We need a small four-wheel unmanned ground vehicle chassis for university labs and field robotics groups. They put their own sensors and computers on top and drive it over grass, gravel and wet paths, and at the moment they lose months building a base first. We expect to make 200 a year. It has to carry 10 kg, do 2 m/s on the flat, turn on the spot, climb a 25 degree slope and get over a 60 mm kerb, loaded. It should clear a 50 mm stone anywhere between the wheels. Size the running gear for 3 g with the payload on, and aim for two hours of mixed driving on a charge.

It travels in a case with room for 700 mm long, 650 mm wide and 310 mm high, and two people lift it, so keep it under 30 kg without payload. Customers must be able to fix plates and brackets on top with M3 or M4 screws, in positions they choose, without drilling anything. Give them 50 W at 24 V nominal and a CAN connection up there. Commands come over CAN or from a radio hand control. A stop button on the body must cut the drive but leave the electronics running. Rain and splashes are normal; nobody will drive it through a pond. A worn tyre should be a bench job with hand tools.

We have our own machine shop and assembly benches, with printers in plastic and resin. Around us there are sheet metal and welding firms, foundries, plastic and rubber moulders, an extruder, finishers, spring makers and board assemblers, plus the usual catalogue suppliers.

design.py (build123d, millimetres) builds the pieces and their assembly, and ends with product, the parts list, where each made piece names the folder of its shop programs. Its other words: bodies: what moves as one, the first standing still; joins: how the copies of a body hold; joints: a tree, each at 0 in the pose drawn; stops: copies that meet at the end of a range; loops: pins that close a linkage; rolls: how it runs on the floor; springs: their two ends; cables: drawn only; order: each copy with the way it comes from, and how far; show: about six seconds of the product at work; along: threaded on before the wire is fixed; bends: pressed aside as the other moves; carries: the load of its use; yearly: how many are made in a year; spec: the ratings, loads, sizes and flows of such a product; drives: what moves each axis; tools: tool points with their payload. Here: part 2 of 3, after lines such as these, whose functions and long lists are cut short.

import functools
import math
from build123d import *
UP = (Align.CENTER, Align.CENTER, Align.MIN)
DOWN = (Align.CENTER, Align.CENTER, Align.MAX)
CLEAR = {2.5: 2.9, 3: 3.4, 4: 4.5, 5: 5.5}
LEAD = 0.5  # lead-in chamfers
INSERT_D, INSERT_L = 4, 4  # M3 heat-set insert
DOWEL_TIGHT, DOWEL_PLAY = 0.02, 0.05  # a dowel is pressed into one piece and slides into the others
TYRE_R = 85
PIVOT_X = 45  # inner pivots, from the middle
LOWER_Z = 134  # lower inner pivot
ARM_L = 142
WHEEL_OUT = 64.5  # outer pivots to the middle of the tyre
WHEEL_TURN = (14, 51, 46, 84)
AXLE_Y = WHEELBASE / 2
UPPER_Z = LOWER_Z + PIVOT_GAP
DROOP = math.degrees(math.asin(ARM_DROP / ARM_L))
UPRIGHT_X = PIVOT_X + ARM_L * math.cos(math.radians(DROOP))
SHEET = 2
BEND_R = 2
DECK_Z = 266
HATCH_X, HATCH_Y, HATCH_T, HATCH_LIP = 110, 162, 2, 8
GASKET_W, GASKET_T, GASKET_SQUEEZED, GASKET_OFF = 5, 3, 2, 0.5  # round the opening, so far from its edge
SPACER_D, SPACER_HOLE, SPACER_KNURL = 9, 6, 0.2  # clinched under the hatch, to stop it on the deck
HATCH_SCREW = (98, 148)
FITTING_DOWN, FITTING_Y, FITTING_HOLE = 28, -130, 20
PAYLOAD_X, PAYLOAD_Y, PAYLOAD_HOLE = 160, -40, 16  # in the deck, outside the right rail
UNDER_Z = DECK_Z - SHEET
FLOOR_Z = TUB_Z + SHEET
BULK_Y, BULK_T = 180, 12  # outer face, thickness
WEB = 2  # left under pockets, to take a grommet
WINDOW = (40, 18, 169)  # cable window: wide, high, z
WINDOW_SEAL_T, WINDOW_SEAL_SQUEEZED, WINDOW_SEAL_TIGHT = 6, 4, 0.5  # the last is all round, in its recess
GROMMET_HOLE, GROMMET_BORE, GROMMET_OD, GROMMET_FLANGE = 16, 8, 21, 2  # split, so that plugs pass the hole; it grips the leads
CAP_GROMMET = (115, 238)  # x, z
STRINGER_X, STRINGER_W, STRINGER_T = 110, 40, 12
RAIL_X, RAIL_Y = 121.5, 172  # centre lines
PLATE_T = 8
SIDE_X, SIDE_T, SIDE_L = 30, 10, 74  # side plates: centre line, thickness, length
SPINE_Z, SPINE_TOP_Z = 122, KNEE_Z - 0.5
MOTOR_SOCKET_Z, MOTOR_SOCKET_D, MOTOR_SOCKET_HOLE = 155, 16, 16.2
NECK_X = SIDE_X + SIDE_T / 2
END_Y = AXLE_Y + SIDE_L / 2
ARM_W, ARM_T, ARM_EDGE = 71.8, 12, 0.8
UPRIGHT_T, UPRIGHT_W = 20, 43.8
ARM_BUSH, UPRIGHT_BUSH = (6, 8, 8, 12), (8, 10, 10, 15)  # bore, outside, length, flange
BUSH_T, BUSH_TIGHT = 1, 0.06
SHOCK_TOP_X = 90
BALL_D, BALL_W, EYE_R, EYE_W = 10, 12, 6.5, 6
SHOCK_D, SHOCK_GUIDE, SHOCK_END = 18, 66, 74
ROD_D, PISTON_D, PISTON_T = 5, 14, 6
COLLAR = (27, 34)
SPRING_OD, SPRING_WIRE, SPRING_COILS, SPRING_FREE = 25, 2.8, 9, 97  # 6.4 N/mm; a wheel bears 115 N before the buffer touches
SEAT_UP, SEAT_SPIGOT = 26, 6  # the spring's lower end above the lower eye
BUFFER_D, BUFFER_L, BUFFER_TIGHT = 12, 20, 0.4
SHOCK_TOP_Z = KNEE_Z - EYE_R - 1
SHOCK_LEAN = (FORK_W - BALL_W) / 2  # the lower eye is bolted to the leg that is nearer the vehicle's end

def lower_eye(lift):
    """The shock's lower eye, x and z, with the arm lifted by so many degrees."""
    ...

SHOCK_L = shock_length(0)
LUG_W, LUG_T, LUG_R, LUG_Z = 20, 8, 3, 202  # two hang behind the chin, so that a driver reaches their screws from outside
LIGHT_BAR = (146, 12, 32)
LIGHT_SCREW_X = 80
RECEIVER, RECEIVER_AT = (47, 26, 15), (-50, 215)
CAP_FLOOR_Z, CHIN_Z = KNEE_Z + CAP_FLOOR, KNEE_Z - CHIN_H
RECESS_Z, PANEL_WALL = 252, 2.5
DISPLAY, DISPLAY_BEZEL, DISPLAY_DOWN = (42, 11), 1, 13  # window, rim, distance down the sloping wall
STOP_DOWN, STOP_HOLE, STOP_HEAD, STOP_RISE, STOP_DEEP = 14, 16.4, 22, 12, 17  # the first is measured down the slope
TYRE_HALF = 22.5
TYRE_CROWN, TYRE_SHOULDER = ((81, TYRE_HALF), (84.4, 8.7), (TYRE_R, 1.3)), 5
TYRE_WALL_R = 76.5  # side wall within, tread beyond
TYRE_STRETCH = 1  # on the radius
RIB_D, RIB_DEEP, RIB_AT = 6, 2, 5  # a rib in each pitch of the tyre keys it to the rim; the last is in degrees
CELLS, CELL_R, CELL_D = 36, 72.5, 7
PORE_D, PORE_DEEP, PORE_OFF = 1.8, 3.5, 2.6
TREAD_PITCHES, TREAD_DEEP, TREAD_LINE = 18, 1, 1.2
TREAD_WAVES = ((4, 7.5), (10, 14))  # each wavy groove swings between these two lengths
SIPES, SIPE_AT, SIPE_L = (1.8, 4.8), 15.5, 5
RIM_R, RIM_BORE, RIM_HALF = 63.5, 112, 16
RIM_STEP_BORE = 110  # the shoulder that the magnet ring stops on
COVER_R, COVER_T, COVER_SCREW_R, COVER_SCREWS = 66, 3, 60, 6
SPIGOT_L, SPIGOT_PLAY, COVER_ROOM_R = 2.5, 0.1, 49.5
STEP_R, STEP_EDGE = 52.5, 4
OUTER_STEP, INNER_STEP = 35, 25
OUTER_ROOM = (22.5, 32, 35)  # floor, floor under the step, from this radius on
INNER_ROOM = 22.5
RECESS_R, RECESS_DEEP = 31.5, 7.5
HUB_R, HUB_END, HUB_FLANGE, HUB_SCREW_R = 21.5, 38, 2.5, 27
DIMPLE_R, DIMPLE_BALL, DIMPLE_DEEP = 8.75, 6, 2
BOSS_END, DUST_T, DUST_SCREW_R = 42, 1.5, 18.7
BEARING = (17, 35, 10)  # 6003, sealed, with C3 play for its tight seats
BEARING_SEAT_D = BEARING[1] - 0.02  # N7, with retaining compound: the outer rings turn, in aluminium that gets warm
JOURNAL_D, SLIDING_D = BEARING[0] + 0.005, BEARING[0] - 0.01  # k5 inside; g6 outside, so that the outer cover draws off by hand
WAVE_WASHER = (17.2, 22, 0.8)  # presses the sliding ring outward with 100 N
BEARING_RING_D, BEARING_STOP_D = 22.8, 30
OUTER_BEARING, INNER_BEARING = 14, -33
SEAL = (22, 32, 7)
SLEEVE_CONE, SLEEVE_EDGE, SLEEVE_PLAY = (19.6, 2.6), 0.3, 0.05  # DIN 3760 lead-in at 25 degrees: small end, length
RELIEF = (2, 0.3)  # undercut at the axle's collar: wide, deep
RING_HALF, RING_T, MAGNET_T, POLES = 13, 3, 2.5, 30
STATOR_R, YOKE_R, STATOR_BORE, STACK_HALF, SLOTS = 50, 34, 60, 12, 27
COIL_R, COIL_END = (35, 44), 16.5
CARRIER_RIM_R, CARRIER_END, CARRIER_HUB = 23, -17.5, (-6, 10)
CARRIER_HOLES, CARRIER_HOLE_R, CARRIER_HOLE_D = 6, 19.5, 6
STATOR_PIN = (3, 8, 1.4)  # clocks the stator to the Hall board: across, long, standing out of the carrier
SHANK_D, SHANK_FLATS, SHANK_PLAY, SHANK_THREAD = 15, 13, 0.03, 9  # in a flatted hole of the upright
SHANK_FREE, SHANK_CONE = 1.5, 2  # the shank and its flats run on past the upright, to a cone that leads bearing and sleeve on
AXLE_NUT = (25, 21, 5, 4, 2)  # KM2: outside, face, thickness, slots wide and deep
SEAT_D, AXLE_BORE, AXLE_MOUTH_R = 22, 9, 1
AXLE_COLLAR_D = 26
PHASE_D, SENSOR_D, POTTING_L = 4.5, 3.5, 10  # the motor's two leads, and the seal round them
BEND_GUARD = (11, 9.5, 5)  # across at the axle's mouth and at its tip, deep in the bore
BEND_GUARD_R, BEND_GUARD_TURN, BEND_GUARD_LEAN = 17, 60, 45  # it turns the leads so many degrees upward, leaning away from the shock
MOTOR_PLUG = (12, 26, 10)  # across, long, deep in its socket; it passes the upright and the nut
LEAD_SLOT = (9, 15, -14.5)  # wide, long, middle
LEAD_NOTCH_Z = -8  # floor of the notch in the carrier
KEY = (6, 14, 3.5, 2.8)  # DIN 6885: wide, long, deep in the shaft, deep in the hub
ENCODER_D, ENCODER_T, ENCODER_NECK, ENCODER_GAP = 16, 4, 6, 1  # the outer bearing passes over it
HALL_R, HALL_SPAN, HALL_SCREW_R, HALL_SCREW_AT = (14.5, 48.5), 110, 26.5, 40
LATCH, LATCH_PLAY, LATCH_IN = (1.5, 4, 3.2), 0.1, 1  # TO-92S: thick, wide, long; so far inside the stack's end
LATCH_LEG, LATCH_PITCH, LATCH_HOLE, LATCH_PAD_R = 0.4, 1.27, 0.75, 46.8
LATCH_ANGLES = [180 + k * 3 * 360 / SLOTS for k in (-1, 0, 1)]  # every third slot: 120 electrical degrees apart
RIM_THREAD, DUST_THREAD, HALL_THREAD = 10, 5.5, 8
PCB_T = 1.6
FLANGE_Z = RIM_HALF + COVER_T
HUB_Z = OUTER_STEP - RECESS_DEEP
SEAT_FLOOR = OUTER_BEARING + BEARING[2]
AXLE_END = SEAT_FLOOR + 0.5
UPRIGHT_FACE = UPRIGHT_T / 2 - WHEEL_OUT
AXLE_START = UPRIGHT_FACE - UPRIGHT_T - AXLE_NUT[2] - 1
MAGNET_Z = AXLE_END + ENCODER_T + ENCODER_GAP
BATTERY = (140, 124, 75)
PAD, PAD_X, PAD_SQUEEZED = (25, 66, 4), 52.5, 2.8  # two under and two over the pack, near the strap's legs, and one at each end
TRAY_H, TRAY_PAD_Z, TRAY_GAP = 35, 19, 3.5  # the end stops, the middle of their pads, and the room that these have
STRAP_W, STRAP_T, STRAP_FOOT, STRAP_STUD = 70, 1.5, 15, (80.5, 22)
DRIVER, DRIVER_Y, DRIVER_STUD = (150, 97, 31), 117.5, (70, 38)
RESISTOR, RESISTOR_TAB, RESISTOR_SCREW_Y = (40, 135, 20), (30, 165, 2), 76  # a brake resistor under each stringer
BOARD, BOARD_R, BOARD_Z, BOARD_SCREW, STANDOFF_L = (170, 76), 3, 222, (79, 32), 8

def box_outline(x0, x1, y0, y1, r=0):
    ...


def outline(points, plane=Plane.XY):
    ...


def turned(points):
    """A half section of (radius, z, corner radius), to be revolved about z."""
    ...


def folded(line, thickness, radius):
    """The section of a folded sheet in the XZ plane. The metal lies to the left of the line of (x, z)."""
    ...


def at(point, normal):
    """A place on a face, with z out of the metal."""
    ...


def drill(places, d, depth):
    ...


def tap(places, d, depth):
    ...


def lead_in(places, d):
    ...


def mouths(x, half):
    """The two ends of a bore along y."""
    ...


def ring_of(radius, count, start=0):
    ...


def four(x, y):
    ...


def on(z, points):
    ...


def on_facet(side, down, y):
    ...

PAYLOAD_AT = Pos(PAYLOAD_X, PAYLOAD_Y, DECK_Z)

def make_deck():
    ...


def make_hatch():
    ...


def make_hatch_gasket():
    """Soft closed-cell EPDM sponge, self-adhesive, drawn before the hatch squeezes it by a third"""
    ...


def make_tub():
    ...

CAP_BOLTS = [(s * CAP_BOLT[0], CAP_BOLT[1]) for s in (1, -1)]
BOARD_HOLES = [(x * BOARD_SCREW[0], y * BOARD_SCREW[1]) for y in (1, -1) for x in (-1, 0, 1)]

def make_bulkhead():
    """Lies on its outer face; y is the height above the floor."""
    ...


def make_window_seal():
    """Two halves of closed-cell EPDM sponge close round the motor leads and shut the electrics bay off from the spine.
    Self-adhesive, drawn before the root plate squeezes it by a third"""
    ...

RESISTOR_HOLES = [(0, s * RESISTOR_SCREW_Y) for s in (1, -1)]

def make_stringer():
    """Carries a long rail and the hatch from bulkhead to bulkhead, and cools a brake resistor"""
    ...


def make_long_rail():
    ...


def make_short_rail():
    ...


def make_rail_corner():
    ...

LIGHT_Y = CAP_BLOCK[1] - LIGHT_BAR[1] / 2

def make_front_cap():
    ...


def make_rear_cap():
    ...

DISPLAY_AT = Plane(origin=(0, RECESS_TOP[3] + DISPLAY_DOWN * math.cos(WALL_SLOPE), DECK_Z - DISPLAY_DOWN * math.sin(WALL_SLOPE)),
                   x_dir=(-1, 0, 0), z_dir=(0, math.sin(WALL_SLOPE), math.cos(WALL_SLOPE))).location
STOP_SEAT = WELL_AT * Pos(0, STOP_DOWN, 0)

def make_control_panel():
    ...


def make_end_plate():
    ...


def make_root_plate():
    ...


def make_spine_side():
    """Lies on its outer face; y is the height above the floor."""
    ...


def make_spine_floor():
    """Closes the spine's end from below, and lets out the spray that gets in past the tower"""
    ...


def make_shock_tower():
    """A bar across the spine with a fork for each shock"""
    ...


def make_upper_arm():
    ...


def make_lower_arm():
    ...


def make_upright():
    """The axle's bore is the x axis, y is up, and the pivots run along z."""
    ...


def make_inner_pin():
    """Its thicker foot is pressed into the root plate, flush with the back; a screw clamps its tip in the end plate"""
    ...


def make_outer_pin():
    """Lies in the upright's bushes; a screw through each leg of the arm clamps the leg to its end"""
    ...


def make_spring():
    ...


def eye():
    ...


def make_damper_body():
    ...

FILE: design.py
def make_damper_collar():
    with BuildPart() as collar:
        top, seat = COLLAR
        revolve(turned([(SHOCK_D / 2, -top), (SPRING_OD / 2, -top, 0.8), (SPRING_OD / 2, -top - 2.5), (SPRING_OD / 2 - 1, -top - 3.5), (SPRING_OD / 2, -top - 4.5),
                        (SPRING_OD / 2, -seat), (SPRING_OD / 2 - SPRING_WIRE - 0.2, -seat), (SPRING_OD / 2 - SPRING_WIRE - 0.2, -seat - 3), (SHOCK_D / 2, -seat - 3)]), Axis.Z)
    return collar.part


def make_damper_rod():
    piston = SHOCK_L - SHOCK_GUIDE
    with BuildPart() as rod:
        revolve(turned([(0, SEAT_UP - 10), (ROD_D / 2, SEAT_UP - 10), (ROD_D / 2, piston), (PISTON_D / 2, piston), (PISTON_D / 2, piston + PISTON_T), (0, piston + PISTON_T)]), Axis.Z)
    return rod.part


def make_damper_foot():
    spigot, rim = SPRING_OD / 2 - SPRING_WIRE - 0.2, SPRING_OD / 2 - 1
    groove = [(rim, SEAT_UP - 3), (rim - 0.8, SEAT_UP - 2.2), (rim, SEAT_UP - 1.4)]
    with BuildPart() as foot:
        revolve(turned([(0, 5.5), (2.7, 5.5), (4.5, 12), (6, SEAT_UP - 11), (rim, SEAT_UP - 4.5, 1), *groove, (rim, SEAT_UP), (spigot, SEAT_UP),
                        (spigot, SEAT_UP + SEAT_SPIGOT, 1), (ROD_D / 2, SEAT_UP + SEAT_SPIGOT), (ROD_D / 2, SEAT_UP - 10), (0, SEAT_UP - 10)]), Axis.Z)
        add(eye())
        Sphere(BALL_D / 2 + 0.03, rotation=(90, 0, 0), mode=Mode.SUBTRACT)
    return foot.part


def make_damper_buffer():
    with BuildPart() as buffer:
        Cylinder(BUFFER_D / 2, BUFFER_L, align=UP)
        Cylinder((ROD_D - BUFFER_TIGHT) / 2, BUFFER_L, align=UP, mode=Mode.SUBTRACT)
    return buffer.part


def make_damper_ball():
    with BuildPart() as ball:
        Sphere(BALL_D / 2)
        spacer = [(0, BALL_W / 2), (4, BALL_W / 2), (4, BALL_W / 2 - 1.2), (3.4, 3.4)]
        revolve(turned(spacer + [(r, -z) for r, z in reversed(spacer)]), Axis.Z)
        Cylinder(2.55, BALL_W, mode=Mode.SUBTRACT)
    return ball.part


# Hub motor; z runs outward along the axle from the middle of the tyre

def tyre_section(deep=0):
    """The tyre from its seat round to its crown, or a line so far under its skin."""
    half = [(RIM_R - TYRE_STRETCH, RIM_HALF, 0), (COVER_R + 0.2, RIM_HALF, 0), (COVER_R + 0.2, FLANGE_Z + 1, 0), (COVER_R + 2, TYRE_HALF, 0),
            (TYRE_CROWN[0][0] - deep, TYRE_HALF, TYRE_SHOULDER - deep), *[(r - deep, z, 0) for r, z in TYRE_CROWN[1:]]]
    return turned(half + [(r, -z, corner) for r, z, corner in reversed(half)])


def tread_pitch():
    """One pitch of the tread's grooves, as cutters."""
    pitch, line = 2 * (TYRE_R - 2) * math.tan(math.pi / TREAD_PITCHES), TREAD_LINE / 2
    with BuildPart() as grooves:
        with BuildSketch(Plane.YZ.offset(TYRE_WALL_R)):
            for side in (1, -1):
                for low, high in TREAD_WAVES:
                    wave = [(k * pitch, side * z) for k, z in ((-0.6, low), (-0.29, low), (-0.17, high), (0.17, high), (0.29, low), (0.6, low))]
                    Polygon(*[(y, z - line) for y, z in wave], *[(y, z + line) for y, z in reversed(wave)], align=None)
                with Locations((0, side * 2.6)):
                    Rectangle(0.25 * pitch, TREAD_LINE)
                with Locations((side * pitch / 2, 0)):
                    Rectangle(0.5 * pitch, TREAD_LINE)
                with Locations(*[(s * (pitch / 2 - k), side * SIPE_AT) for s in (1, -1) for k in SIPES]):
                    Rectangle(TREAD_LINE, SIPE_L)
        extrude(amount=TYRE_R)
        revolve(tyre_section(TREAD_DEEP), Axis.Z, mode=Mode.SUBTRACT)
    return grooves.part


PITCH_ANGLE = 360 / TREAD_PITCHES
RIB_R = RIM_R - RIB_DEEP + RIB_D / 2


@functools.cache
def tyre_pitch():
    """The slice of the tyre that repeats all round."""
    step = 360 / CELLS
    first = -0.65 * step
    with BuildPart() as sector:
        revolve(tyre_section().rotate(Axis.Z, -PITCH_ANGLE / 2), Axis.Z, PITCH_ANGLE)
        with PolarLocations(RIB_R - TYRE_STRETCH, 1, RIB_AT):
            Cylinder(RIB_D / 2, 2 * RIM_HALF)
        add(tread_pitch(), mode=Mode.SUBTRACT)
        drill(on(TYRE_HALF + 1, ring_of(CELL_R, CELLS, first)[:2]), CELL_D, 2 * TYRE_HALF + 2)
        pores = [p for r in (CELL_R - PORE_OFF, CELL_R + PORE_OFF) for p in ring_of(r, CELLS, first + step / 2)[:2]]
        drill([at((x, y, s * (TYRE_HALF + 1)), (0, 0, s)) for x, y in pores for s in (1, -1)], PORE_D, PORE_DEEP + 1)
    return sector.part


def all_round(sector, count):
    """So many slices in a row about z, as one solid."""
    def cut_face(face, side):
        angle = math.radians(side * PITCH_ANGLE / 2)
        return all(abs(v.Y * math.cos(angle) - v.X * math.sin(angle)) < 1e-3 for v in face.vertices())

    first, last = ([face for face in sector.faces() if cut_face(face, side)] for side in (-1, 1))
    skin = [face for face in sector.faces() if face not in first + last]
    ends = [] if count == TREAD_PITCHES else first + [Rot(0, 0, (count - 1) * PITCH_ANGLE) * face for face in last]
    return Solid(Shell([Rot(0, 0, k * PITCH_ANGLE) * face for k in range(count) for face in skin] + ends))


def make_tyre():
    """Airless, with cells right through it; its bore is drawn as moulded, before it is stretched on."""
    return all_round(tyre_pitch(), TREAD_PITCHES)


COVER_HOLES = ring_of(COVER_SCREW_R, COVER_SCREWS)
HUB_HOLES, DUST_HOLES = ring_of(HUB_SCREW_R, 3), ring_of(DUST_SCREW_R, 3)
SPIGOT_Z = RIM_HALF - SPIGOT_L
RIM_OUTSIDE = [(RIM_R - LEAD, RIM_HALF), (RIM_R, RIM_HALF - LEAD), (RIM_R, LEAD - RIM_HALF), (RIM_R - LEAD, -RIM_HALF)]
RIM_INSIDE = [(RIM_BORE / 2 + LEAD, RIM_HALF), (RIM_BORE / 2, RIM_HALF - LEAD), (RIM_BORE / 2, -RING_HALF), (RIM_STEP_BORE / 2, -RING_HALF),
              (RIM_STEP_BORE / 2, LEAD - RIM_HALF), (RIM_STEP_BORE / 2 + LEAD, -RIM_HALF)]


def make_rim():
    """Holds the magnet ring and carries the tyre"""
    with BuildPart() as rim:
        revolve(turned(RIM_OUTSIDE + RIM_INSIDE[::-1]), Axis.Z)
        drill(on(RIM_HALF, ring_of(RIB_R, TREAD_PITCHES, RIB_AT)), RIB_D, 2 * RIM_HALF)
        tap([at((x, y, s * RIM_HALF), (0, 0, s)) for x, y in COVER_HOLES for s in (1, -1)], 4, RIM_THREAD)
    return rim.part


def cover_spigot(side):
    r = ((RIM_BORE if side > 0 else RIM_STEP_BORE) - SPIGOT_PLAY) / 2
    return [(r - LEAD, side * SPIGOT_Z), (r, side * (SPIGOT_Z + LEAD)), (r, side * RIM_HALF), (COVER_R, side * RIM_HALF)]


def cover_step(side, top):
    return [(STEP_R, side * top, STEP_EDGE), (STEP_R, side * FLANGE_Z, 1), (COVER_R, side * FLANGE_Z, 0.8)]


OUTER_FACE = cover_step(1, OUTER_STEP)
OUTER_RECESS = [(RECESS_R + 2, OUTER_STEP), (RECESS_R, OUTER_STEP - 2), (RECESS_R, HUB_Z), (BEARING_STOP_D / 2 + LEAD, HUB_Z), (BEARING_STOP_D / 2, HUB_Z - LEAD)]
OUTER_SEAT = [(BEARING_SEAT_D / 2 + LEAD, SPIGOT_Z), (BEARING_SEAT_D / 2, SPIGOT_Z + LEAD), (BEARING_SEAT_D / 2, SEAT_FLOOR), (BEARING_STOP_D / 2, SEAT_FLOOR)]
OUTER_HOLLOW = [(HUB_R, SPIGOT_Z), (HUB_R, OUTER_ROOM[0]), (OUTER_ROOM[2], OUTER_ROOM[0]), (OUTER_ROOM[2], OUTER_ROOM[1]), (COVER_ROOM_R, OUTER_ROOM[1]), (COVER_ROOM_R, SPIGOT_Z)]


def make_outer_cover():
    with BuildPart() as cover:
        revolve(turned(cover_spigot(1) + OUTER_FACE[::-1] + OUTER_RECESS + OUTER_SEAT[::-1] + OUTER_HOLLOW), Axis.Z)
        drill(on(FLANGE_Z, COVER_HOLES), CLEAR[4], COVER_T)
        drill(on(HUB_Z, HUB_HOLES), 3, HUB_Z - OUTER_ROOM[0])
    return cover.part


INNER_FACE = [(HUB_R, -BOSS_END, 0.8), (HUB_R, -INNER_STEP, 2), *cover_step(-1, INNER_STEP)]
INNER_BORE = [(COVER_ROOM_R, -SPIGOT_Z), (COVER_ROOM_R, -INNER_ROOM, 3), (BEARING_SEAT_D / 2 + LEAD, -INNER_ROOM), (BEARING_SEAT_D / 2, -INNER_ROOM - LEAD),
              (BEARING_SEAT_D / 2, INNER_BEARING), (SEAL[1] / 2 + 0.2, INNER_BEARING), (SEAL[1] / 2, INNER_BEARING - 0.2),
              (SEAL[1] / 2, LEAD - BOSS_END), (SEAL[1] / 2 + LEAD, -BOSS_END)]


def make_inner_cover():
    with BuildPart() as cover:
        revolve(turned(INNER_BORE + INNER_FACE + cover_spigot(-1)[::-1]), Axis.Z)
        drill(on(-RIM_HALF, COVER_HOLES), CLEAR[4], COVER_T)
        tap([at((x, y, -BOSS_END), (0, 0, -1)) for x, y in DUST_HOLES], 2.5, DUST_THREAD)
    return cover.part


DUST_R = (SEAL[0] / 2 + 0.5, HUB_R + 0.5)


def make_dust_ring():
    """Shields the seal and keeps it in."""
    with BuildPart() as ring:
        Cylinder(DUST_R[1], DUST_T, align=UP)
        drill([(0, 0, DUST_T)], 2 * DUST_R[0], DUST_T)
        drill(on(DUST_T, DUST_HOLES), CLEAR[2.5], DUST_T)
    return ring.part


HUB_SPIGOT_R, HUB_ROOM_R = BEARING_STOP_D / 2 - 0.05, 12
HUB_FACE = [(HUB_R, HUB_END, 2), (HUB_R, HUB_Z + HUB_FLANGE, 0.8), (RECESS_R - 0.5, HUB_Z + HUB_FLANGE)]
HUB_BACK = [(HUB_SPIGOT_R - LEAD, HUB_Z - 2), (HUB_SPIGOT_R, HUB_Z - 2 + LEAD), (HUB_SPIGOT_R, HUB_Z), (RECESS_R - 0.5, HUB_Z)]
MAGNET_D, MAGNET_H = 6, 3


def make_hub_cap():
    """Covers the encoder and carries its magnet."""
    with BuildPart() as hub:
        revolve(turned([(0, HUB_END), *HUB_FACE, *HUB_BACK[::-1], (HUB_ROOM_R, HUB_Z - 2), (HUB_ROOM_R, MAGNET_Z), (0, MAGNET_Z)]), Axis.Z)
        with Locations((0, 0, HUB_END - DIMPLE_DEEP + DIMPLE_BALL / 2)):
            Torus(DIMPLE_R, DIMPLE_BALL / 2, mode=Mode.SUBTRACT)
        drill([at((0, 0, MAGNET_Z), (0, 0, -1))], MAGNET_D + 0.1, MAGNET_H)
        drill(on(HUB_Z + HUB_FLANGE, HUB_HOLES), CLEAR[3], HUB_FLANGE)
    return hub.part


def groove_in(d, groove, start, width):
    return [(d / 2, start), (groove / 2, start), (groove / 2, start + width), (d / 2, start + width)]


SEAT_CLIP = (21, 1.2, 4.2, 2.8)  # DIN 471: groove, thickness, lug, back
SHANK_R, SEAT_R, JOURNAL_R, SLIDING_R = (SHANK_D - SHANK_PLAY) / 2, (SEAT_D - 0.02) / 2, JOURNAL_D / 2, SLIDING_D / 2
SHANK_END, COLLAR_Z, WASHER_Z = UPRIGHT_FACE + SHANK_FREE, INNER_BEARING + BEARING[2], OUTER_BEARING - WAVE_WASHER[2]
SLEEVE_SEAT_R = (BEARING[0] - SLEEVE_PLAY) / 2
SEAT_GROOVE = groove_in(2 * SEAT_R, SEAT_CLIP[0], CARRIER_HUB[1], SEAT_CLIP[1] + 0.1)
COLLAR_RELIEF = groove_in(JOURNAL_D, BEARING[0] - 2 * RELIEF[1], COLLAR_Z - RELIEF[0], RELIEF[0])
AXLE_MOUTH = [(AXLE_BORE / 2, AXLE_START, AXLE_MOUTH_R)]
AXLE_INNER = [(SHANK_R - LEAD, AXLE_START), (SHANK_R, AXLE_START + LEAD), (SHANK_R, SHANK_END), (SLEEVE_SEAT_R, SHANK_END + SHANK_CONE),
              (SLEEVE_SEAT_R, INNER_BEARING - LEAD), (JOURNAL_R, INNER_BEARING)]
AXLE_COLLAR = [(SEAT_D / 2, COLLAR_Z), (SEAT_D / 2, COLLAR_Z + 1), (AXLE_COLLAR_D / 2, COLLAR_Z + 3)]
AXLE_OUTER = [(BEARING[0] / 2 - LEAD, AXLE_END), (SLIDING_R, AXLE_END - LEAD), (SLIDING_R, WASHER_Z), (SEAT_R - LEAD, WASHER_Z),
              (SEAT_R, WASHER_Z - LEAD), (SEAT_R, CARRIER_HUB[0]), (AXLE_COLLAR_D / 2, CARRIER_HUB[0])]
KEY_Z, FLAT_Y = sum(CARRIER_HUB) / 2, (SHANK_FLATS - 2 * SHANK_PLAY) / 2


def make_axle():
    """Fixed and hollow, with M15 x 1 on its flatted shank; the key lies toward +x, and the leads leave by a slot right through"""
    with BuildPart() as axle:
        revolve(turned([*AXLE_MOUTH, *AXLE_INNER, *COLLAR_RELIEF[:3], *AXLE_COLLAR, *AXLE_OUTER[:4:-1], *SEAT_GROOVE, *AXLE_OUTER[4::-1], (AXLE_BORE / 2, AXLE_END)]), Axis.Z)
        for start, z, wide, long in ((-AXLE_COLLAR_D / 2, LEAD_SLOT[2], *LEAD_SLOT[:2]), (SEAT_D / 2 - KEY[2], KEY_Z, *KEY[:2])):
            with BuildSketch(Plane.YZ.offset(start)):
                with Locations((0, z)):
                    SlotOverall(long, wide, rotation=90)
            extrude(amount=AXLE_COLLAR_D, mode=Mode.SUBTRACT)
        with Locations(*[(0, s * (FLAT_Y + SHANK_R), AXLE_START) for s in (1, -1)]):
            Box(SHANK_D, 2 * SHANK_R, SHANK_END - AXLE_START, align=UP, mode=Mode.SUBTRACT)
    return axle.part


SLEEVE_OUTSIDE = [(SLEEVE_CONE[0] / 2, INNER_BEARING), (SEAL[0] / 2, INNER_BEARING - SLEEVE_CONE[1]), (SEAL[0] / 2, UPRIGHT_FACE + SLEEVE_EDGE), (SEAL[0] / 2 - SLEEVE_EDGE, UPRIGHT_FACE)]
SLEEVE_INSIDE = [(BEARING[0] / 2 + SLEEVE_EDGE, INNER_BEARING), (BEARING[0] / 2, INNER_BEARING - SLEEVE_EDGE), (BEARING[0] / 2, UPRIGHT_FACE + SLEEVE_EDGE),
                 (BEARING[0] / 2 + SLEEVE_EDGE, UPRIGHT_FACE)]


def make_seal_sleeve():
    """The seal's hardened and ground track; it goes in after the seal, cone first. The axle nut's 8.3 kN clamps it and the bearing's inner ring
    between the upright and the axle's collar, with 70 MPa on the one and 60 on the other"""
    with BuildPart() as track:
        revolve(turned(SLEEVE_OUTSIDE + SLEEVE_INSIDE[::-1]), Axis.Z)
    return track.part


def along_guard(share):
    """A place on the bend guard's middle line, so far from the axle's mouth to the tip; the leads leave along -z."""
    return Pos(-BEND_GUARD_R, 0, 0) * Rot(0, share * BEND_GUARD_TURN, 0) * Pos(BEND_GUARD_R, 0, 0)


def make_bend_guard():
    """Moulded on the motor's two leads and potted into the axle. It keeps them to a radius of four diameters, and bends straight to pass the upright"""
    root, tip, deep = BEND_GUARD
    with BuildPart() as guard:
        for k in range(5):
            with BuildSketch(Plane(along_guard(k / 4))):
                Circle((root + (tip - root) * k / 4) / 2)
        loft()
        Cylinder(AXLE_BORE / 2 - 0.02, deep, align=UP)
        with BuildSketch() as leads:
            SlotOverall(PHASE_D + SENSOR_D, PHASE_D)
        extrude(amount=deep, mode=Mode.SUBTRACT)
        revolve(leads.sketch, Axis((-BEND_GUARD_R, 0, 0), (0, 1, 0)), BEND_GUARD_TURN + 5, mode=Mode.SUBTRACT)
    return guard.part


def make_lead_seal():
    """Silicone round the two leads shuts the axle's bore and takes their pull"""
    with BuildPart() as seal:
        Cylinder(AXLE_BORE / 2 - 0.02, POTTING_L, align=UP)
        for d, x in ((PHASE_D, SENSOR_D / 2), (SENSOR_D, -PHASE_D / 2)):
            drill([(x, 0, POTTING_L)], d + 0.04, POTTING_L)
    return seal.part


CARRIER_R = STATOR_BORE / 2 - 0.025
CARRIER_FACE = CARRIER_HUB[1]
CARRIER_OUTSIDE = [(CARRIER_R - LEAD, STACK_HALF), (CARRIER_R, STACK_HALF - LEAD), (CARRIER_R, -STACK_HALF), (CARRIER_R + 2, -STACK_HALF), (CARRIER_R + 2, CARRIER_END)]
CARRIER_FRONT = [(CARRIER_RIM_R, STACK_HALF), (CARRIER_RIM_R, CARRIER_FACE), (SEAT_D / 2 + LEAD, CARRIER_FACE), (SEAT_D / 2, CARRIER_FACE - LEAD)]
CARRIER_BACK = [(CARRIER_RIM_R, CARRIER_END), (CARRIER_RIM_R, CARRIER_HUB[0]), (SEAT_D / 2 + LEAD, CARRIER_HUB[0]), (SEAT_D / 2, CARRIER_HUB[0] + LEAD)]
CARRIER_WINDOWS = ring_of(CARRIER_HOLE_R, CARRIER_HOLES, 30)
STATOR_PIN_SEAT = (STATOR_PIN[0] - DOWEL_TIGHT, STATOR_PIN[1])
LATCH_HOLES = [(Rot(0, 0, a) * Pos(LATCH_PAD_R, k * LATCH_PITCH)).position for a in LATCH_ANGLES for k in (-1, 0, 1)]
HALL_SCREWS = [(HALL_SCREW_R * math.cos(a), HALL_SCREW_R * math.sin(a)) for a in (math.radians(180 + s * HALL_SCREW_AT) for s in (1, -1))]

def make_stator_carrier():
    """Keyed to the axle; the stator is bonded on it against the flange, clocked by a pin"""
    with BuildPart() as carrier:
        revolve(turned(CARRIER_OUTSIDE + CARRIER_BACK + CARRIER_FRONT[::-1]), Axis.Z)
        drill(on(CARRIER_FACE, CARRIER_WINDOWS), CARRIER_HOLE_D, CARRIER_FACE - CARRIER_HUB[0])
        Box(SEAT_D / 2 + KEY[3], KEY[0], 2 * STACK_HALF, align=(Align.MIN, Align.CENTER, Align.CENTER), mode=Mode.SUBTRACT)
        with Locations((0, 0, LEAD_NOTCH_Z)):  # a way for the phase leads
            Box(STATOR_R, LEAD_SLOT[0], STACK_HALF, align=(Align.MIN, Align.CENTER, Align.MAX), mode=Mode.SUBTRACT)
        tap([at((x, y, CARRIER_END), (0, 0, -1)) for x, y in HALL_SCREWS], 3, HALL_THREAD)
        drill([at((-CARRIER_R, 0, 0), (-1, 0, 0))], *STATOR_PIN_SEAT)
    return carrier.part


def make_hall_board():
    """Carries the three Hall latches; its parts face the stator, and its leads are plugged in before it is screwed on"""
    with BuildPart() as board:
        revolve(turned(box_outline(*HALL_R, 0, PCB_T)).rotate(Axis.Z, 180 - HALL_SPAN / 2), Axis.Z, HALL_SPAN)
        drill(on(PCB_T, HALL_SCREWS), 3.2, PCB_T)
        drill([hole + (0, 0, PCB_T) for hole in LATCH_HOLES], LATCH_HOLE, PCB_T)
    return board.part


def make_hall_latch():
    """Stands on cranked legs in the mouth of a stator slot, and faces the magnets across the air gap"""
    r, z, half = STATOR_R - LATCH_PLAY - LATCH[0] / 2, LATCH_IN - STACK_HALF, LATCH_LEG / 2
    leg = [(r, z), (r, z - 1.5), (LATCH_PAD_R, z - 4), (LATCH_PAD_R, CARRIER_END - PCB_T - 0.8)]
    with BuildPart() as latch:
        with Locations((r, 0, z)):
            Box(*LATCH, align=UP)
        for k in (-1, 0, 1):
            extrude(outline([(x + s * half, y, 0) for s in (1, -1) for x, y in leg[::s]], Plane.XZ.offset(k * LATCH_PITCH)), half, both=True)
    return latch.part


def make_stator_stack():
    """Bought, with its windings and magnet ring"""
    with BuildPart() as stack:
        with BuildSketch():
            Circle(STATOR_R)
            Circle(STATOR_R - 2.5, mode=Mode.SUBTRACT)
            with PolarLocations(STATOR_R, SLOTS, 180 / SLOTS):
                Rectangle(8, 2.4, mode=Mode.SUBTRACT)
            with PolarLocations((YOKE_R + STATOR_R) / 2 - 1, SLOTS):
                Rectangle(STATOR_R - YOKE_R, 4)
            Circle(YOKE_R)
            Circle(STATOR_BORE / 2, mode=Mode.SUBTRACT)
            with PolarLocations(STATOR_R, 3, LATCH_ANGLES[0], LATCH_ANGLES[-1] - LATCH_ANGLES[0], endpoint=True):  # seats of the Hall latches
                Rectangle(2 * (LATCH[0] + 2 * LATCH_PLAY), LATCH[1] + 2 * LATCH_PLAY, mode=Mode.SUBTRACT)
            with Locations((-STATOR_BORE / 2, 0)):  # keyway for the carrier's pin
                Rectangle(2 * (STATOR_PIN[2] + 0.2), STATOR_PIN[0] + DOWEL_PLAY, mode=Mode.SUBTRACT)
        extrude(amount=STACK_HALF, both=True)
        lead_in([at((0, 0, -STACK_HALF), (0, 0, -1))], STATOR_BORE)
    return stack.part


def make_stator_windings():
    with BuildPart() as coil:
        with BuildSketch(Plane.YZ.offset(COIL_R[0])):
            RectangleRounded(8, 2 * COIL_END, 3.5)
            Rectangle(4.1, 2 * STACK_HALF + 0.1, mode=Mode.SUBTRACT)
        extrude(amount=COIL_R[1] - COIL_R[0])
    with BuildPart() as windings:
        with PolarLocations(0, SLOTS):
            add(coil.part)
        revolve(turned(box_outline(COIL_R[0] - 2, COIL_R[0] + 1, STACK_HALF + 0.5, COIL_END - 1.5)), Axis.Z)  # the links from coil to coil
    return windings.part


def make_magnet_ring():
    outer = RIM_BORE / 2 - 0.025
    with BuildPart() as ring:
        with BuildSketch():
            Circle(outer)
            Circle(RIM_BORE / 2 - RING_T - MAGNET_T, mode=Mode.SUBTRACT)
            with PolarLocations(RIM_BORE / 2 - RING_T - MAGNET_T, POLES):
                Rectangle(2 * MAGNET_T, 0.8, mode=Mode.SUBTRACT)
        extrude(amount=RING_HALF, both=True)
    return ring.part


def make_encoder():
    """A potted on-axis head. Its neck sits in the axle's bore and holds the socket of its lead, so it can be changed under the hub cap"""
    with BuildPart() as head:
        Cylinder(ENCODER_D / 2, ENCODER_T, align=UP)
        Cylinder(AXLE_BORE / 2 - 0.03, ENCODER_NECK, align=DOWN)
        with Locations((0, 0, -ENCODER_NECK)):
            Box(5.2, 3, 3, align=UP, mode=Mode.SUBTRACT)  # JST SH, 4 poles
    return head.part


# Electrics inside the tub

STRAP_X, STRAP_H = BATTERY[0] / 2 + 0.5, BATTERY[2] + 2 * PAD_SQUEEZED
STRAP_SECTION = [(STRAP_X + STRAP_T + STRAP_FOOT, STRAP_T), (STRAP_X + STRAP_T, STRAP_T), (STRAP_X + STRAP_T, STRAP_H + STRAP_T)]
STRAP_SECTION += [(-x, z) for x, z in reversed(STRAP_SECTION)]
PAD_OUTLINE = box_outline(-PAD[0] / 2, PAD[0] / 2, -PAD[1] / 2, PAD[1] / 2, 4)
TRAY_END, TRAY_HALF = BATTERY[1] / 2 + TRAY_GAP + SHEET, STRAP_SECTION[0][0]
TRAY_SECTION = [(-TRAY_END, TRAY_H), (-TRAY_END, 0), (TRAY_END, 0), (TRAY_END, TRAY_H)]
TRAY_HOLES = four(*STRAP_STUD[::-1])
TRAY_Z = FLOOR_Z + SHEET


def make_battery_tray():
    """Lies under the strap's feet; its two walls stop the pack fore and aft. Its x is the vehicle's y."""
    with BuildPart() as tray:
        extrude(folded(TRAY_SECTION, SHEET, BEND_R), TRAY_HALF, both=True)
        drill(on(SHEET, TRAY_HOLES), CLEAR[4], SHEET)
    return tray.part


def make_battery_strap():
    with BuildPart() as strap:
        extrude(folded(STRAP_SECTION, STRAP_T, STRAP_T), STRAP_W / 2, both=True)
        drill(on(STRAP_T, four(*STRAP_STUD)), CLEAR[4], STRAP_T)
    return strap.part


def make_battery_pad():
    """Self-adhesive sponge, drawn before the strap squeezes it by 30%."""
    with BuildPart() as pad:
        extrude(outline(PAD_OUTLINE), PAD[2])
    return pad.part


def make_control_board():
    with BuildPart() as board:
        with BuildSketch():
            RectangleRounded(*BOARD, BOARD_R)
        extrude(amount=PCB_T)
        drill(on(PCB_T, BOARD_HOLES), 3.2, PCB_T)
    return board.part


def case(sizes, radius):
    with BuildPart() as box:
        with BuildSketch():
            RectangleRounded(*sizes[:2], radius)
        extrude(amount=sizes[2])
    return box.part


BATTERY_PLUG, BATTERY_PLUG_H = (45, -48), 8


def make_battery():
    with BuildPart() as pack:
        add(case(BATTERY, 5))
        chamfer(pack.edges().group_by(Axis.Z)[0], 2)
        with Locations((*BATTERY_PLUG, BATTERY[2])):
            Box(18, 10, BATTERY_PLUG_H, align=UP)  # XT60 socket
    return pack.part


DRIVER_BASE, DRIVER_SOCKET, DRIVER_SOCKET_Y = 3, (110, 14, 18), -10


def make_driver():
    """Two channels; the sockets for the motors face +y, those for power, brake resistor and CAN up."""
    with BuildPart() as driver:
        add(case((*DRIVER[:2], DRIVER_BASE), 4))
        add(case((DRIVER[0] - 24, *DRIVER[1:]), 2))
        with Locations((0, DRIVER_SOCKET_Y, DRIVER[2])):
            Box(*DRIVER_SOCKET, align=UP)
        drill(on(DRIVER_BASE, four(*DRIVER_STUD)), CLEAR[4], DRIVER_BASE)
    return driver.part


def make_brake_resistor():
    """Wire-wound in an aluminium case; it hangs from z = 0."""
    with BuildPart() as resistor:
        Box(*RESISTOR, align=DOWN)
        chamfer(resistor.edges().filter_by(Axis.Y).group_by(Axis.Z)[0], 4)
        Box(*RESISTOR_TAB, align=DOWN)
        drill(on(0, RESISTOR_HOLES), CLEAR[4], RESISTOR_TAB[2])
    return resistor.part


def make_receiver():
    return case(RECEIVER, 3)


def make_light_bar():
    with BuildPart() as bar:
        Box(*LIGHT_BAR, align=UP)
        with BuildSketch():
            SlotOverall(2 * LIGHT_SCREW_X + 8, 8)
        extrude(amount=3)
        drill([(s * LIGHT_SCREW_X, 0, 3) for s in (1, -1)], CLEAR[3], 3)
    return bar.part


def snap_wings(half, wall, deep, wide):
    """Two sprung wings that catch behind a wall of that thickness."""
    with BuildPart() as wings:
        for s in (1, -1):
            wing = [(half - 1, -wall), (half - 0.1, -wall), (half + 0.6, -wall - 0.4), (half - 0.3, 1 - deep), (half - 1, 1 - deep)]
            extrude(outline([(s * x, z, 0) for x, z in wing], Plane.XZ), wide / 2, both=True)
    return wings.part


DISPLAY_DEEP, FITTING_DEEP, FITTING_BEZEL, FITTING_H = 12, 14, 1.5, 2
MOUTH_D, MOUTH_DEEP = 11, 5  # of the two outside sockets


def make_display():
    with BuildPart() as display:
        Box(DISPLAY[0] + 2 * DISPLAY_BEZEL, DISPLAY[1] + 2 * DISPLAY_BEZEL, 0.8, align=UP)
        Box(DISPLAY[0] - 0.4, DISPLAY[1] - 0.4, DISPLAY_DEEP, align=DOWN)
        add(snap_wings(DISPLAY[0] / 2, PANEL_WALL, DISPLAY_DEEP, 5))
    return display.part


def round_fitting(hole=FITTING_HOLE):
    with BuildPart() as fitting:
        Cylinder(hole / 2 + FITTING_BEZEL, FITTING_H, align=UP)
        fillet(fitting.edges().group_by(Axis.Z)[-1], 1)
        Cylinder(hole / 2 - 0.15, FITTING_DEEP, align=DOWN)
        add(snap_wings(hole / 2 - 0.1, SHEET, FITTING_DEEP, 3))
        with Locations(*[(0, s * 3.5, -FITTING_DEEP) for s in (1, -1)]):
            Box(4.8, 0.8, 8, align=DOWN)
    return fitting.part


def make_power_switch():
    with BuildPart() as switch:
        add(round_fitting())
        with Locations((0, 0, FITTING_H)):
            Torus(7.5, 0.9, mode=Mode.SUBTRACT)  # the gap round its button
    return switch.part


def panel_socket(hole, poles):
    with BuildPart() as socket:
        add(round_fitting(hole))
        drill([(0, 0, FITTING_H)], MOUTH_D, MOUTH_DEEP)
        drill(on(FITTING_H, ring_of(2.8, poles)), 1.5, FITTING_DEEP - 1)
        drill(on(FITTING_H, ring_of(4.2, 1, 45)), 1.5, FITTING_DEEP - 1)  # keyway
    return socket.part


def make_charge_socket():
    return panel_socket(FITTING_HOLE, 2)


def make_payload_socket():
    """Supply, ground and the CAN pair"""
    return panel_socket(PAYLOAD_HOLE, 4)


def make_socket_cap():
    """Shuts a socket that isn't in use; its tether isn't drawn"""
    with BuildPart() as cap:
        lip, inside, tip = MOUTH_D / 2 + 0.25, MOUTH_D / 2 - 1.25, 0.5 - MOUTH_DEEP
        revolve(turned([(0, 1.5), (7, 1.5, 1), (7, 0), (lip, 0), (lip, tip + 1), (MOUTH_D / 2 - LEAD, tip), (inside, tip), (inside, 0), (0, 0)]), Axis.Z)
    return cap.part


SOCKET_FLANGE, SOCKET_DEEP = 2, 10


def make_motor_socket():
    with BuildPart() as socket:
        Cylinder(MOTOR_SOCKET_D / 2 + 2, SOCKET_FLANGE, align=UP)
        Cylinder(MOTOR_SOCKET_D / 2, SOCKET_DEEP, align=DOWN)
        drill([(0, 0, SOCKET_FLANGE)], MOTOR_PLUG[0] + 0.05, MOTOR_PLUG[2])
        lead_in([(0, 0, SOCKET_FLANGE)], MOTOR_PLUG[0])
    return socket.part


def make_motor_plug():
    """Moulded on the motor's two leads; three poles for the phases and seven for the sensors."""
    d, length, deep = MOTOR_PLUG
    with BuildPart() as plug:
        revolve(turned([(0, 0), (d / 2 - LEAD, 0), (d / 2, LEAD), (d / 2, length - 6), (d / 2 - 1, length), (0, length)]), Axis.Z)
        with Locations(*[(0, 0, deep + z) for z in (3, 5.5, 8)]):
            Torus(d / 2, 0.5, mode=Mode.SUBTRACT)  # grip
    return plug.part


def make_stop_button():
    with BuildPart() as button:
        revolve(turned([(0, STOP_RISE), (STOP_HEAD / 2, STOP_RISE, 1), (STOP_HEAD / 2, 4.5), (7, 4.5), (7, 1.5), (10, 1.5), (10, 0), (8, 0),
                        (8, -9), (7, -9), (7, 4 - STOP_DEEP), (0, 4 - STOP_DEEP)]), Axis.Z)
        with Locations(*[(s * 3, 0, 4 - STOP_DEEP) for s in (1, -1)]):
            Box(0.5, 2.8, 4, align=DOWN)
        with Locations((0, 0, STOP_RISE)):
            with PolarLocations(STOP_HEAD / 2 + 1.3, 12):
                Cylinder(2, STOP_RISE / 2, align=DOWN, mode=Mode.SUBTRACT)  # flutes to twist it by
    return button.part


def make_panel_nut():
    with BuildPart() as nut:
        Cylinder(10, 4, align=DOWN)
        with PolarLocations(10, 12):
            Cylinder(1, 4, align=DOWN, mode=Mode.SUBTRACT)
        drill([(0, 0, 0)], 16, 4)
    return nut.part


# Standard parts

HEADS = {  # head diameter, height, key
    "ISO4762": {3: (5.5, 3, 2.5), 4: (7, 4, 3), 5: (8.5, 5, 4)},
    "ISO7380": {2.5: (4.7, 1.4, 1.5), 3: (5.7, 1.65, 2), 4: (7.6, 2.2, 2.5), 5: (9.5, 2.75, 3)},
    "ISO10642": {3: (6.72, 0, 2)},
    "ISO4026": {6: (0, 0, 3)}}


@functools.cache
def screw(name):
    standard, size = name.split()
    d, length = (float(v) for v in size[1:].split("x"))
    head, high, key = HEADS[standard][d]
    section = {"ISO4762": [(head / 2, high, 0.1 * d), (head / 2, 0), (d / 2, 0)],
               "ISO7380": [(0.4 * d, high), (0.42 * head, 0.68 * high, 0.7 * d), (head / 2, 0.15 * high), (head / 2, 0), (d / 2, 0)],
               "ISO10642": [(head / 2, 0), (d / 2, (d - head) / 2)],
               "ISO4026": [(d / 2, 0)]}[standard]
    with BuildPart() as piece:
        revolve(turned([(0, high), *section, (d / 2, 0.1 * d - length), (0.4 * d, -length), (0, -length)]), Axis.Z)
        with BuildSketch(Plane.XY.offset(high)):
            RegularPolygon(key / 2, 6, major_radius=False)
        extrude(amount=-0.4 * d, mode=Mode.SUBTRACT)
    return piece.part


def sleeve(bore, outside, length, align=UP):
    with BuildPart() as piece:
        Cylinder(outside / 2, length, align=align)
        Cylinder(bore / 2, length, align=align, mode=Mode.SUBTRACT)
    return piece.part


def bearing_ring(bore, outside):
    with BuildPart() as ring:
        add(sleeve(bore, outside, BEARING[2]))
        chamfer(ring.edges().filter_by(GeomType.CIRCLE), 0.3)
    return ring.part


def lock_nut(d, flats, high):
    with BuildPart() as nut:
        with BuildSketch():
            RegularPolygon(flats / 2, 6, major_radius=False)
        extrude(amount=0.75 * high)
        Cylinder(0.46 * flats, high, align=UP)
        drill([(0, 0, high)], d, high)
    return nut.part


def plain_nut(d, flats, high):
    with BuildPart() as nut:
        with BuildSketch():
            RegularPolygon(flats / 2, 6, major_radius=False)
        extrude(amount=high)
        drill([(0, 0, high)], d, high)
    return nut.part


def make_axle_nut():
    outside, face, thick, wide, deep = AXLE_NUT
    with BuildPart() as nut:
        revolve(turned([(SHANK_D / 2, 0), (face / 2, 0), (outside / 2, 1.2), (outside / 2, thick), (SHANK_D / 2, thick)]), Axis.Z)
        with PolarLocations(outside / 2, 4):
            Box(2 * deep, wide, thick, align=UP, mode=Mode.SUBTRACT)
    return nut.part


def circlip(groove, thick, lug, back):
    with BuildPart() as ring:
        with BuildSketch():
            with Locations((0, 0.2 * back)):
                Circle(groove / 2 + 0.8 * back)
            with Locations((0, -(groove + lug) / 2 + 1)):
                RectangleRounded(2.6 * lug, lug + 1, 1)
            Circle(groove / 2, mode=Mode.SUBTRACT)
            Rectangle(0.8 * lug, groove, align=(Align.CENTER, Align.MAX), mode=Mode.SUBTRACT)
            with Locations(*[(s * 0.85 * lug, -groove / 2 - 0.3 * lug) for s in (1, -1)]):
                Circle(0.22 * lug, mode=Mode.SUBTRACT)
        extrude(amount=thick)
    return ring.part


def flanged_bush(bore, outside, length, flange):
    with BuildPart() as bush:
        r = (outside + BUSH_TIGHT) / 2
        revolve(turned([(bore / 2, BUSH_T), (flange / 2, BUSH_T), (flange / 2, 0), (r, 0), (r, BUSH_T - length + LEAD),
                        (outside / 2 - 0.3, BUSH_T - length), (bore / 2, BUSH_T - length)]), Axis.Z)
    return bush.part


def make_shaft_seal():
    r, room, wide = SEAL[0] / 2, (SEAL[1] - SEAL[0]) / 2, SEAL[2]
    ring = [(0.93, 0), (1, 0.1), (1, 0.9), (0.93, 1), (0.76, 1), (0.72, 0.95), (0.72, 0.28)]
    lip = [(0.3, 0.28), (0.25, 0.42), (0.36, 0.6), (0.36, 0.88), (0.23, 0.95), (0, 0.72), (0.205, 0.28), (0.22, 0)]
    with BuildPart() as seal:
        revolve(turned([(r + a * room, b * wide) for a, b in ring] + [(r + a * wide, b * wide) for a, b in lip]), Axis.Z)
    return seal.part


def make_key():
    with BuildPart() as key:
        with BuildSketch():
            SlotOverall(KEY[1], KEY[0])
        extrude(amount=KEY[0])
        chamfer(key.edges().filter_by(Plane.XY), 0.3)
    return key.part


def make_grommet():
    with BuildPart() as grommet:
        bore, hole, rim = GROMMET_BORE / 2, GROMMET_HOLE / 2, GROMMET_OD / 2
        revolve(turned([(bore, GROMMET_FLANGE, 0.5), (rim, GROMMET_FLANGE, 0.8), (rim, 0), (hole, 0), (hole, -WEB), (rim, -WEB),
                        (rim, -WEB - GROMMET_FLANGE, 0.8), (bore, -WEB - GROMMET_FLANGE, 0.5)]), Axis.Z)
    return grommet.part


def make_hatch_spacer():
    shank, top = (SPACER_HOLE + SPACER_KNURL) / 2, GASKET_SQUEEZED + HATCH_T - 0.2
    with BuildPart() as spacer:
        revolve(turned([(CLEAR[4] / 2, 0), (SPACER_D / 2, 0), (SPACER_D / 2, GASKET_SQUEEZED), (shank, GASKET_SQUEEZED), (shank, top), (CLEAR[4] / 2, top)]), Axis.Z)
    return spacer.part


def make_standoff():
    with BuildPart() as standoff:
        with BuildSketch():
            RegularPolygon(2.75, 6, major_radius=False)
        extrude(amount=STANDOFF_L)
        Cylinder(1.5, 6, align=DOWN)
        drill([(0, 0, STANDOFF_L)], 3, 6)
    return standoff.part


def rod(d, length):
    with BuildPart() as piece:
        Cylinder(d / 2, length, align=UP)
        chamfer(piece.edges().filter_by(GeomType.CIRCLE), 0.05 * d)
    return piece.part


# Places. Corners run right front, left front, right rear, left rear; ends run front, rear.

SIGNS = four(1, 1)
CORNER_NAMES = ["right front", "left front", "right rear", "left rear"]
ENDS = [Rot(0, 0, 0), Rot(0, 0, 180)]
FRONT, REAR = ENDS
CORNERS = [Pos(0, sy * AXLE_Y, 0) * Rot(0, 0, 90 - 90 * sx) for sx, sy in SIGNS]
LOWER_ARMS = [corner * Pos(PIVOT_X, 0, LOWER_Z) * Rot(0, DROOP, 0) for corner in CORNERS]
UPPER_ARMS = [corner * Pos(PIVOT_X, 0, UPPER_Z) * Rot(0, DROOP, 0) for corner in CORNERS]
UPRIGHTS = [corner * Pos(UPRIGHT_X, 0, TYRE_R) * Rot(90, 0, 0) for corner in CORNERS]
STATORS = [corner * Pos(UPRIGHT_X + WHEEL_OUT, 0, TYRE_R) * Rot(0, 90, 0) for corner in CORNERS]
WHEELS = [stator * Rot(0, 0, turn) for stator, turn in zip(STATORS, WHEEL_TURN)]
UPPER_EYES = [Vector(sx * SHOCK_TOP_X, sy * AXLE_Y, SHOCK_TOP_Z) for sx, sy in SIGNS]
LOWER_EYES = [Vector(sx * lower_eye(0)[0], sy * (AXLE_Y + SHOCK_LEAN), lower_eye(0)[1]) for sx, sy in SIGNS]
SHOCK_WAYS = [(upper - lower).normalized() for upper, lower in zip(UPPER_EYES, LOWER_EYES)]
DAMPERS = [Plane(eye, Vector(0, 1, 0).cross(way), way).location for eye, way in zip(UPPER_EYES, SHOCK_WAYS)]
FEET = [damper * Pos(0, 0, -SHOCK_L) for damper in DAMPERS]
BULKHEADS = [end * Plane.XZ.offset(-BULK_Y).location for end in ENDS]
ROOT_PLATES = [end * Plane.XZ.offset(-BULK_Y - PLATE_T).location for end in ENDS]
END_PLATES = [end * REAR * Plane.XZ.offset(END_Y).location for end in ENDS]
SIDES = [corner * Plane((NECK_X, 0, 0), (0, -1, 0), (-1, 0, 0)).location for corner in CORNERS]
TOWERS = [end * Pos(0, AXLE_Y, SHOCK_TOP_Z) for end in ENDS]
FLOORS = [end * Pos(0, AXLE_Y, SPINE_Z) for end in ENDS]
DRIVERS = [end * Pos(0, DRIVER_Y, FLOOR_Z) for end in ENDS]
LEAD_EXITS = [stator * Pos(0, 0, AXLE_START) * Rot(0, 0, sx * sy * BEND_GUARD_LEAN) for stator, (sx, sy) in zip(STATORS, SIGNS)]
WINDOW_SEALS = [bulkhead * Pos(0, WINDOW[2], WINDOW_SEAL_SQUEEZED - WINDOW_SEAL_T) * half for bulkhead in BULKHEADS for half in ENDS]
LUG_FACES = [end * at((x, BULK_Y + LUG_T, z), (0, 1, 0)) for end in ENDS for x, z in CAP_BOLTS]
BOARD_AT = BULKHEADS[1] * Pos(0, BOARD_Z, BULK_T + STANDOFF_L)
BATTERY_AT = Pos(0, 0, TRAY_Z + PAD_SQUEEZED)
END_PADS = [end * Plane((0, TRAY_END - SHEET, FLOOR_Z + TRAY_PAD_Z), (0, 0, 1), (0, -1, 0)).location for end in ENDS]
RESISTORS = [end * Pos(STRINGER_X, 0, UNDER_Z - STRINGER_T) for end in ENDS]
MOTOR_SOCKETS = [corner * Pos(NECK_X, 0, MOTOR_SOCKET_Z) * Rot(0, 90, 0) for corner in CORNERS]
HATCH_Z = DECK_Z + GASKET_SQUEEZED
STOP_AT = REAR * STOP_SEAT
SWITCH_AT, CHARGE_AT = (on_facet(side, FITTING_DOWN, FITTING_Y) for side in (-1, 1))
FLIP = Rot(180, 0, 0)
ACROSS = Rot(-90, 0, 0)  # z along y


def each(places, points):
    return [place * Pos(*point) for place in places for point in points]


def both_ends(places, half):
    return [place * mouth for place in places for mouth in mouths(0, half)]


INNER_PINS = [corner * Pos(PIVOT_X, 0, z) for corner in CORNERS for z in (LOWER_Z, UPPER_Z)]
PIN_ROOTS = [Pos(sx * PIVOT_X, sy * BULK_Y, z) * Rot(-90 * sy, 0, 0) for sx, sy in SIGNS for z in (LOWER_Z, UPPER_Z)]
SIDE_FEET = [Pos(sx * SIDE_X, sy * (AXLE_Y - SIDE_L / 2), WINDOW[2]) * Rot(-90 * sy, 0, 0) for sx, sy in SIGNS]  # z runs to the end plate
OUTER_PINS = [arm * Pos(ARM_L, 0, 0) for pair in zip(LOWER_ARMS, UPPER_ARMS) for arm in pair]

if __name__ == "__main__":
    def put(piece, places):
        return [place * piece for place in places]

    ball = make_damper_ball()
    insert, nut = sleeve(3, INSERT_D, INSERT_L, DOWN), lock_nut(4, 7, 5)
    bearings = each(STATORS, [(0, 0, INNER_BEARING), (0, 0, OUTER_BEARING)])
    assembly = Compound(children=[
        make_tub(),  # Tub-1
        make_deck(),  # Deck-1
        Pos(0, 0, HATCH_Z) * make_hatch(),  # Hatch-1
        Pos(0, 0, DECK_Z) * make_hatch_gasket(),  # Hatch gasket-1
        *put(make_hatch_spacer(), each([FRONT], on(DECK_Z, four(*HATCH_SCREW)))),  # Hatch spacer
        *put(make_bulkhead(), BULKHEADS),  # Bulkhead
        *put(make_window_seal(), WINDOW_SEALS),  # Window seal
        *put(make_stringer(), each(ENDS, [(STRINGER_X, 0, UNDER_Z)])),  # Stringer
        make_front_cap(),  # Front cap-1
        REAR * make_rear_cap(),  # Rear cap-1
        REAR * make_control_panel(),  # Control panel-1
        *put(make_long_rail(), [end * Pos(RAIL_X, 0, DECK_Z) * Rot(0, 0, 90) for end in ENDS]),  # Long rail
        *put(make_short_rail(), each(ENDS, [(0, RAIL_Y, DECK_Z)])),  # Short rail
        *put(make_rail_corner(), [Pos(x, y, DECK_Z) * Rot(0, 0, turn) for (x, y), turn in zip(four(RAIL_X, RAIL_Y), (0, 90, 270, 180))]),  # Rail corner
        *put(make_root_plate(), ROOT_PLATES),  # Root plate
        *put(make_end_plate(), END_PLATES),  # End plate
        *put(make_spine_side(), SIDES),  # Spine side
        *put(make_spine_floor(), FLOORS),  # Spine floor
        *put(make_shock_tower(), TOWERS),  # Shock tower
        *put(make_lower_arm(), LOWER_ARMS),  # Lower arm
        *put(make_upper_arm(), UPPER_ARMS),  # Upper arm
        *put(make_upright(), UPRIGHTS),  # Upright
        *put(make_inner_pin(), PIN_ROOTS),  # Inner pin
        *put(make_outer_pin(), [pin * ACROSS for pin in OUTER_PINS]),  # Outer pin
        *put(flanged_bush(*ARM_BUSH), both_ends(INNER_PINS, ARM_W / 2)),  # Arm bush
        *put(flanged_bush(*UPRIGHT_BUSH), both_ends(OUTER_PINS, UPRIGHT_W / 2)),  # Upright bush
        *put(make_damper_body(), DAMPERS),  # Damper body
        *put(make_damper_collar(), DAMPERS),  # Preload collar
        *put(make_damper_rod(), FEET),  # Damper rod
        *put(make_damper_foot(), FEET),  # Damper foot
        *put(make_damper_buffer(), each(FEET, [(0, 0, SEAT_UP + SEAT_SPIGOT)])),  # Bump buffer
        *put(make_spring(), each(FEET, [(0, 0, SEAT_UP)])),  # Spring
        *put(ball, [Pos(eye) * ACROSS for eye in UPPER_EYES]),  # Upper eye ball
        *put(ball, [Pos(eye) * ACROSS for eye in LOWER_EYES]),  # Lower eye ball
        *put(make_axle(), STATORS),  # Axle
        *put(make_seal_sleeve(), STATORS),  # Seal sleeve
        *put(make_bend_guard(), LEAD_EXITS),  # Bend guard
        *put(make_lead_seal(), each(LEAD_EXITS, [(0, 0, BEND_GUARD[2])])),  # Lead seal
        *put(make_stator_carrier(), STATORS),  # Stator carrier
        *put(make_stator_stack(), STATORS),  # Stator stack
        *put(make_stator_windings(), STATORS),  # Stator windings
        *put(make_hall_board(), each(STATORS, [(0, 0, CARRIER_END - PCB_T)])),  # Hall board
        *put(make_hall_latch(), [stator * Rot(0, 0, angle) for stator in STATORS for angle in LATCH_ANGLES]),  # Hall latch
        *put(rod(*STATOR_PIN[:2]), [stator * Pos(-CARRIER_R - STATOR_PIN[2], 0, 0) * Rot(0, 90, 0) for stator in STATORS]),  # Stator pin
        *put(make_encoder(), each(STATORS, [(0, 0, AXLE_END)])),  # Encoder head
        *put(make_key(), [stator * Pos(SEAT_D / 2 - KEY[2], 0, KEY_Z) * Rot(0, 90, 0) for stator in STATORS]),  # Key
        *put(circlip(*SEAT_CLIP), each(STATORS, [(0, 0, CARRIER_FACE)])),  # Carrier circlip
        *put(make_axle_nut(), [p * FLIP for p in each(STATORS, [(0, 0, UPRIGHT_FACE - UPRIGHT_T)])]),  # Axle nut
        *put(bearing_ring(BEARING[0], BEARING_RING_D), bearings),  # Bearing inner ring
        *put(bearing_ring(BEARING_RING_D + 0.4, BEARING[1]), bearings),  # Bearing outer ring
        *put(sleeve(*WAVE_WASHER), each(STATORS, [(0, 0, WASHER_Z)])),  # Wave washer
        *put(make_shaft_seal(), each(WHEELS, [(0, 0, -BOSS_END)])),  # Shaft seal
        *put(make_rim(), WHEELS),  # Rim
        *put(make_magnet_ring(), WHEELS),  # Magnet ring
        *put(make_tyre(), WHEELS),  # Tyre
        *put(make_outer_cover(), WHEELS),  # Outer cover
        *put(make_inner_cover(), WHEELS),  # Inner cover
        *put(make_hub_cap(), WHEELS),  # Hub cap
        *put(make_dust_ring(), each(WHEELS, [(0, 0, -BOSS_END - DUST_T)])),  # Dust ring
        *put(rod(MAGNET_D, MAGNET_H), each(WHEELS, [(0, 0, MAGNET_Z)])),  # Encoder magnet
        BATTERY_AT * make_battery(),  # Battery-1
        *put(make_battery_pad(), [Pos(s * PAD_X, 0, TRAY_Z + z) for z in (0, STRAP_H - PAD[2]) for s in (1, -1)] + END_PADS),  # Battery pad
        Pos(0, 0, FLOOR_Z) * Rot(0, 0, 90) * make_battery_tray(),  # Battery tray-1
        Pos(0, 0, TRAY_Z) * make_battery_strap(),  # Battery strap-1
        *put(make_brake_resistor(), RESISTORS),  # Brake resistor
        *put(make_driver(), DRIVERS),  # Motor driver
        BOARD_AT * make_control_board(),  # Control board-1
        Pos(*RECEIVER_AT, CAP_FLOOR_Z) * make_receiver(),  # Radio receiver-1
        Pos(0, LIGHT_Y, CAP_FLOOR_Z) * make_light_bar(),  # Light bar-1
        REAR * DISPLAY_AT * make_display(),  # Display-1
        STOP_AT * make_stop_button(),  # Stop button-1
        STOP_AT * Pos(0, 0, -PANEL_WALL) * make_panel_nut(),  # Stop button nut-1
        SWITCH_AT * make_power_switch(),  # Power switch-1
        CHARGE_AT * make_charge_socket(),  # Charge socket-1
        PAYLOAD_AT * make_payload_socket(),  # Payload socket-1
        *put(make_socket_cap(), each([CHARGE_AT, PAYLOAD_AT], [(0, 0, FITTING_H)])),  # Socket cap
        *put(make_motor_socket(), MOTOR_SOCKETS),  # Motor socket
        *put(make_panel_nut(), each(MOTOR_SOCKETS, [(0, 0, -WEB)])),  # Motor socket nut
        *put(make_motor_plug(), each(MOTOR_SOCKETS, [(0, 0, SOCKET_FLANGE - MOTOR_PLUG[2])])),  # Motor plug

        *put(make_grommet(), each(BULKHEADS, [(*CAP_GROMMET, WEB)])),  # Grommet
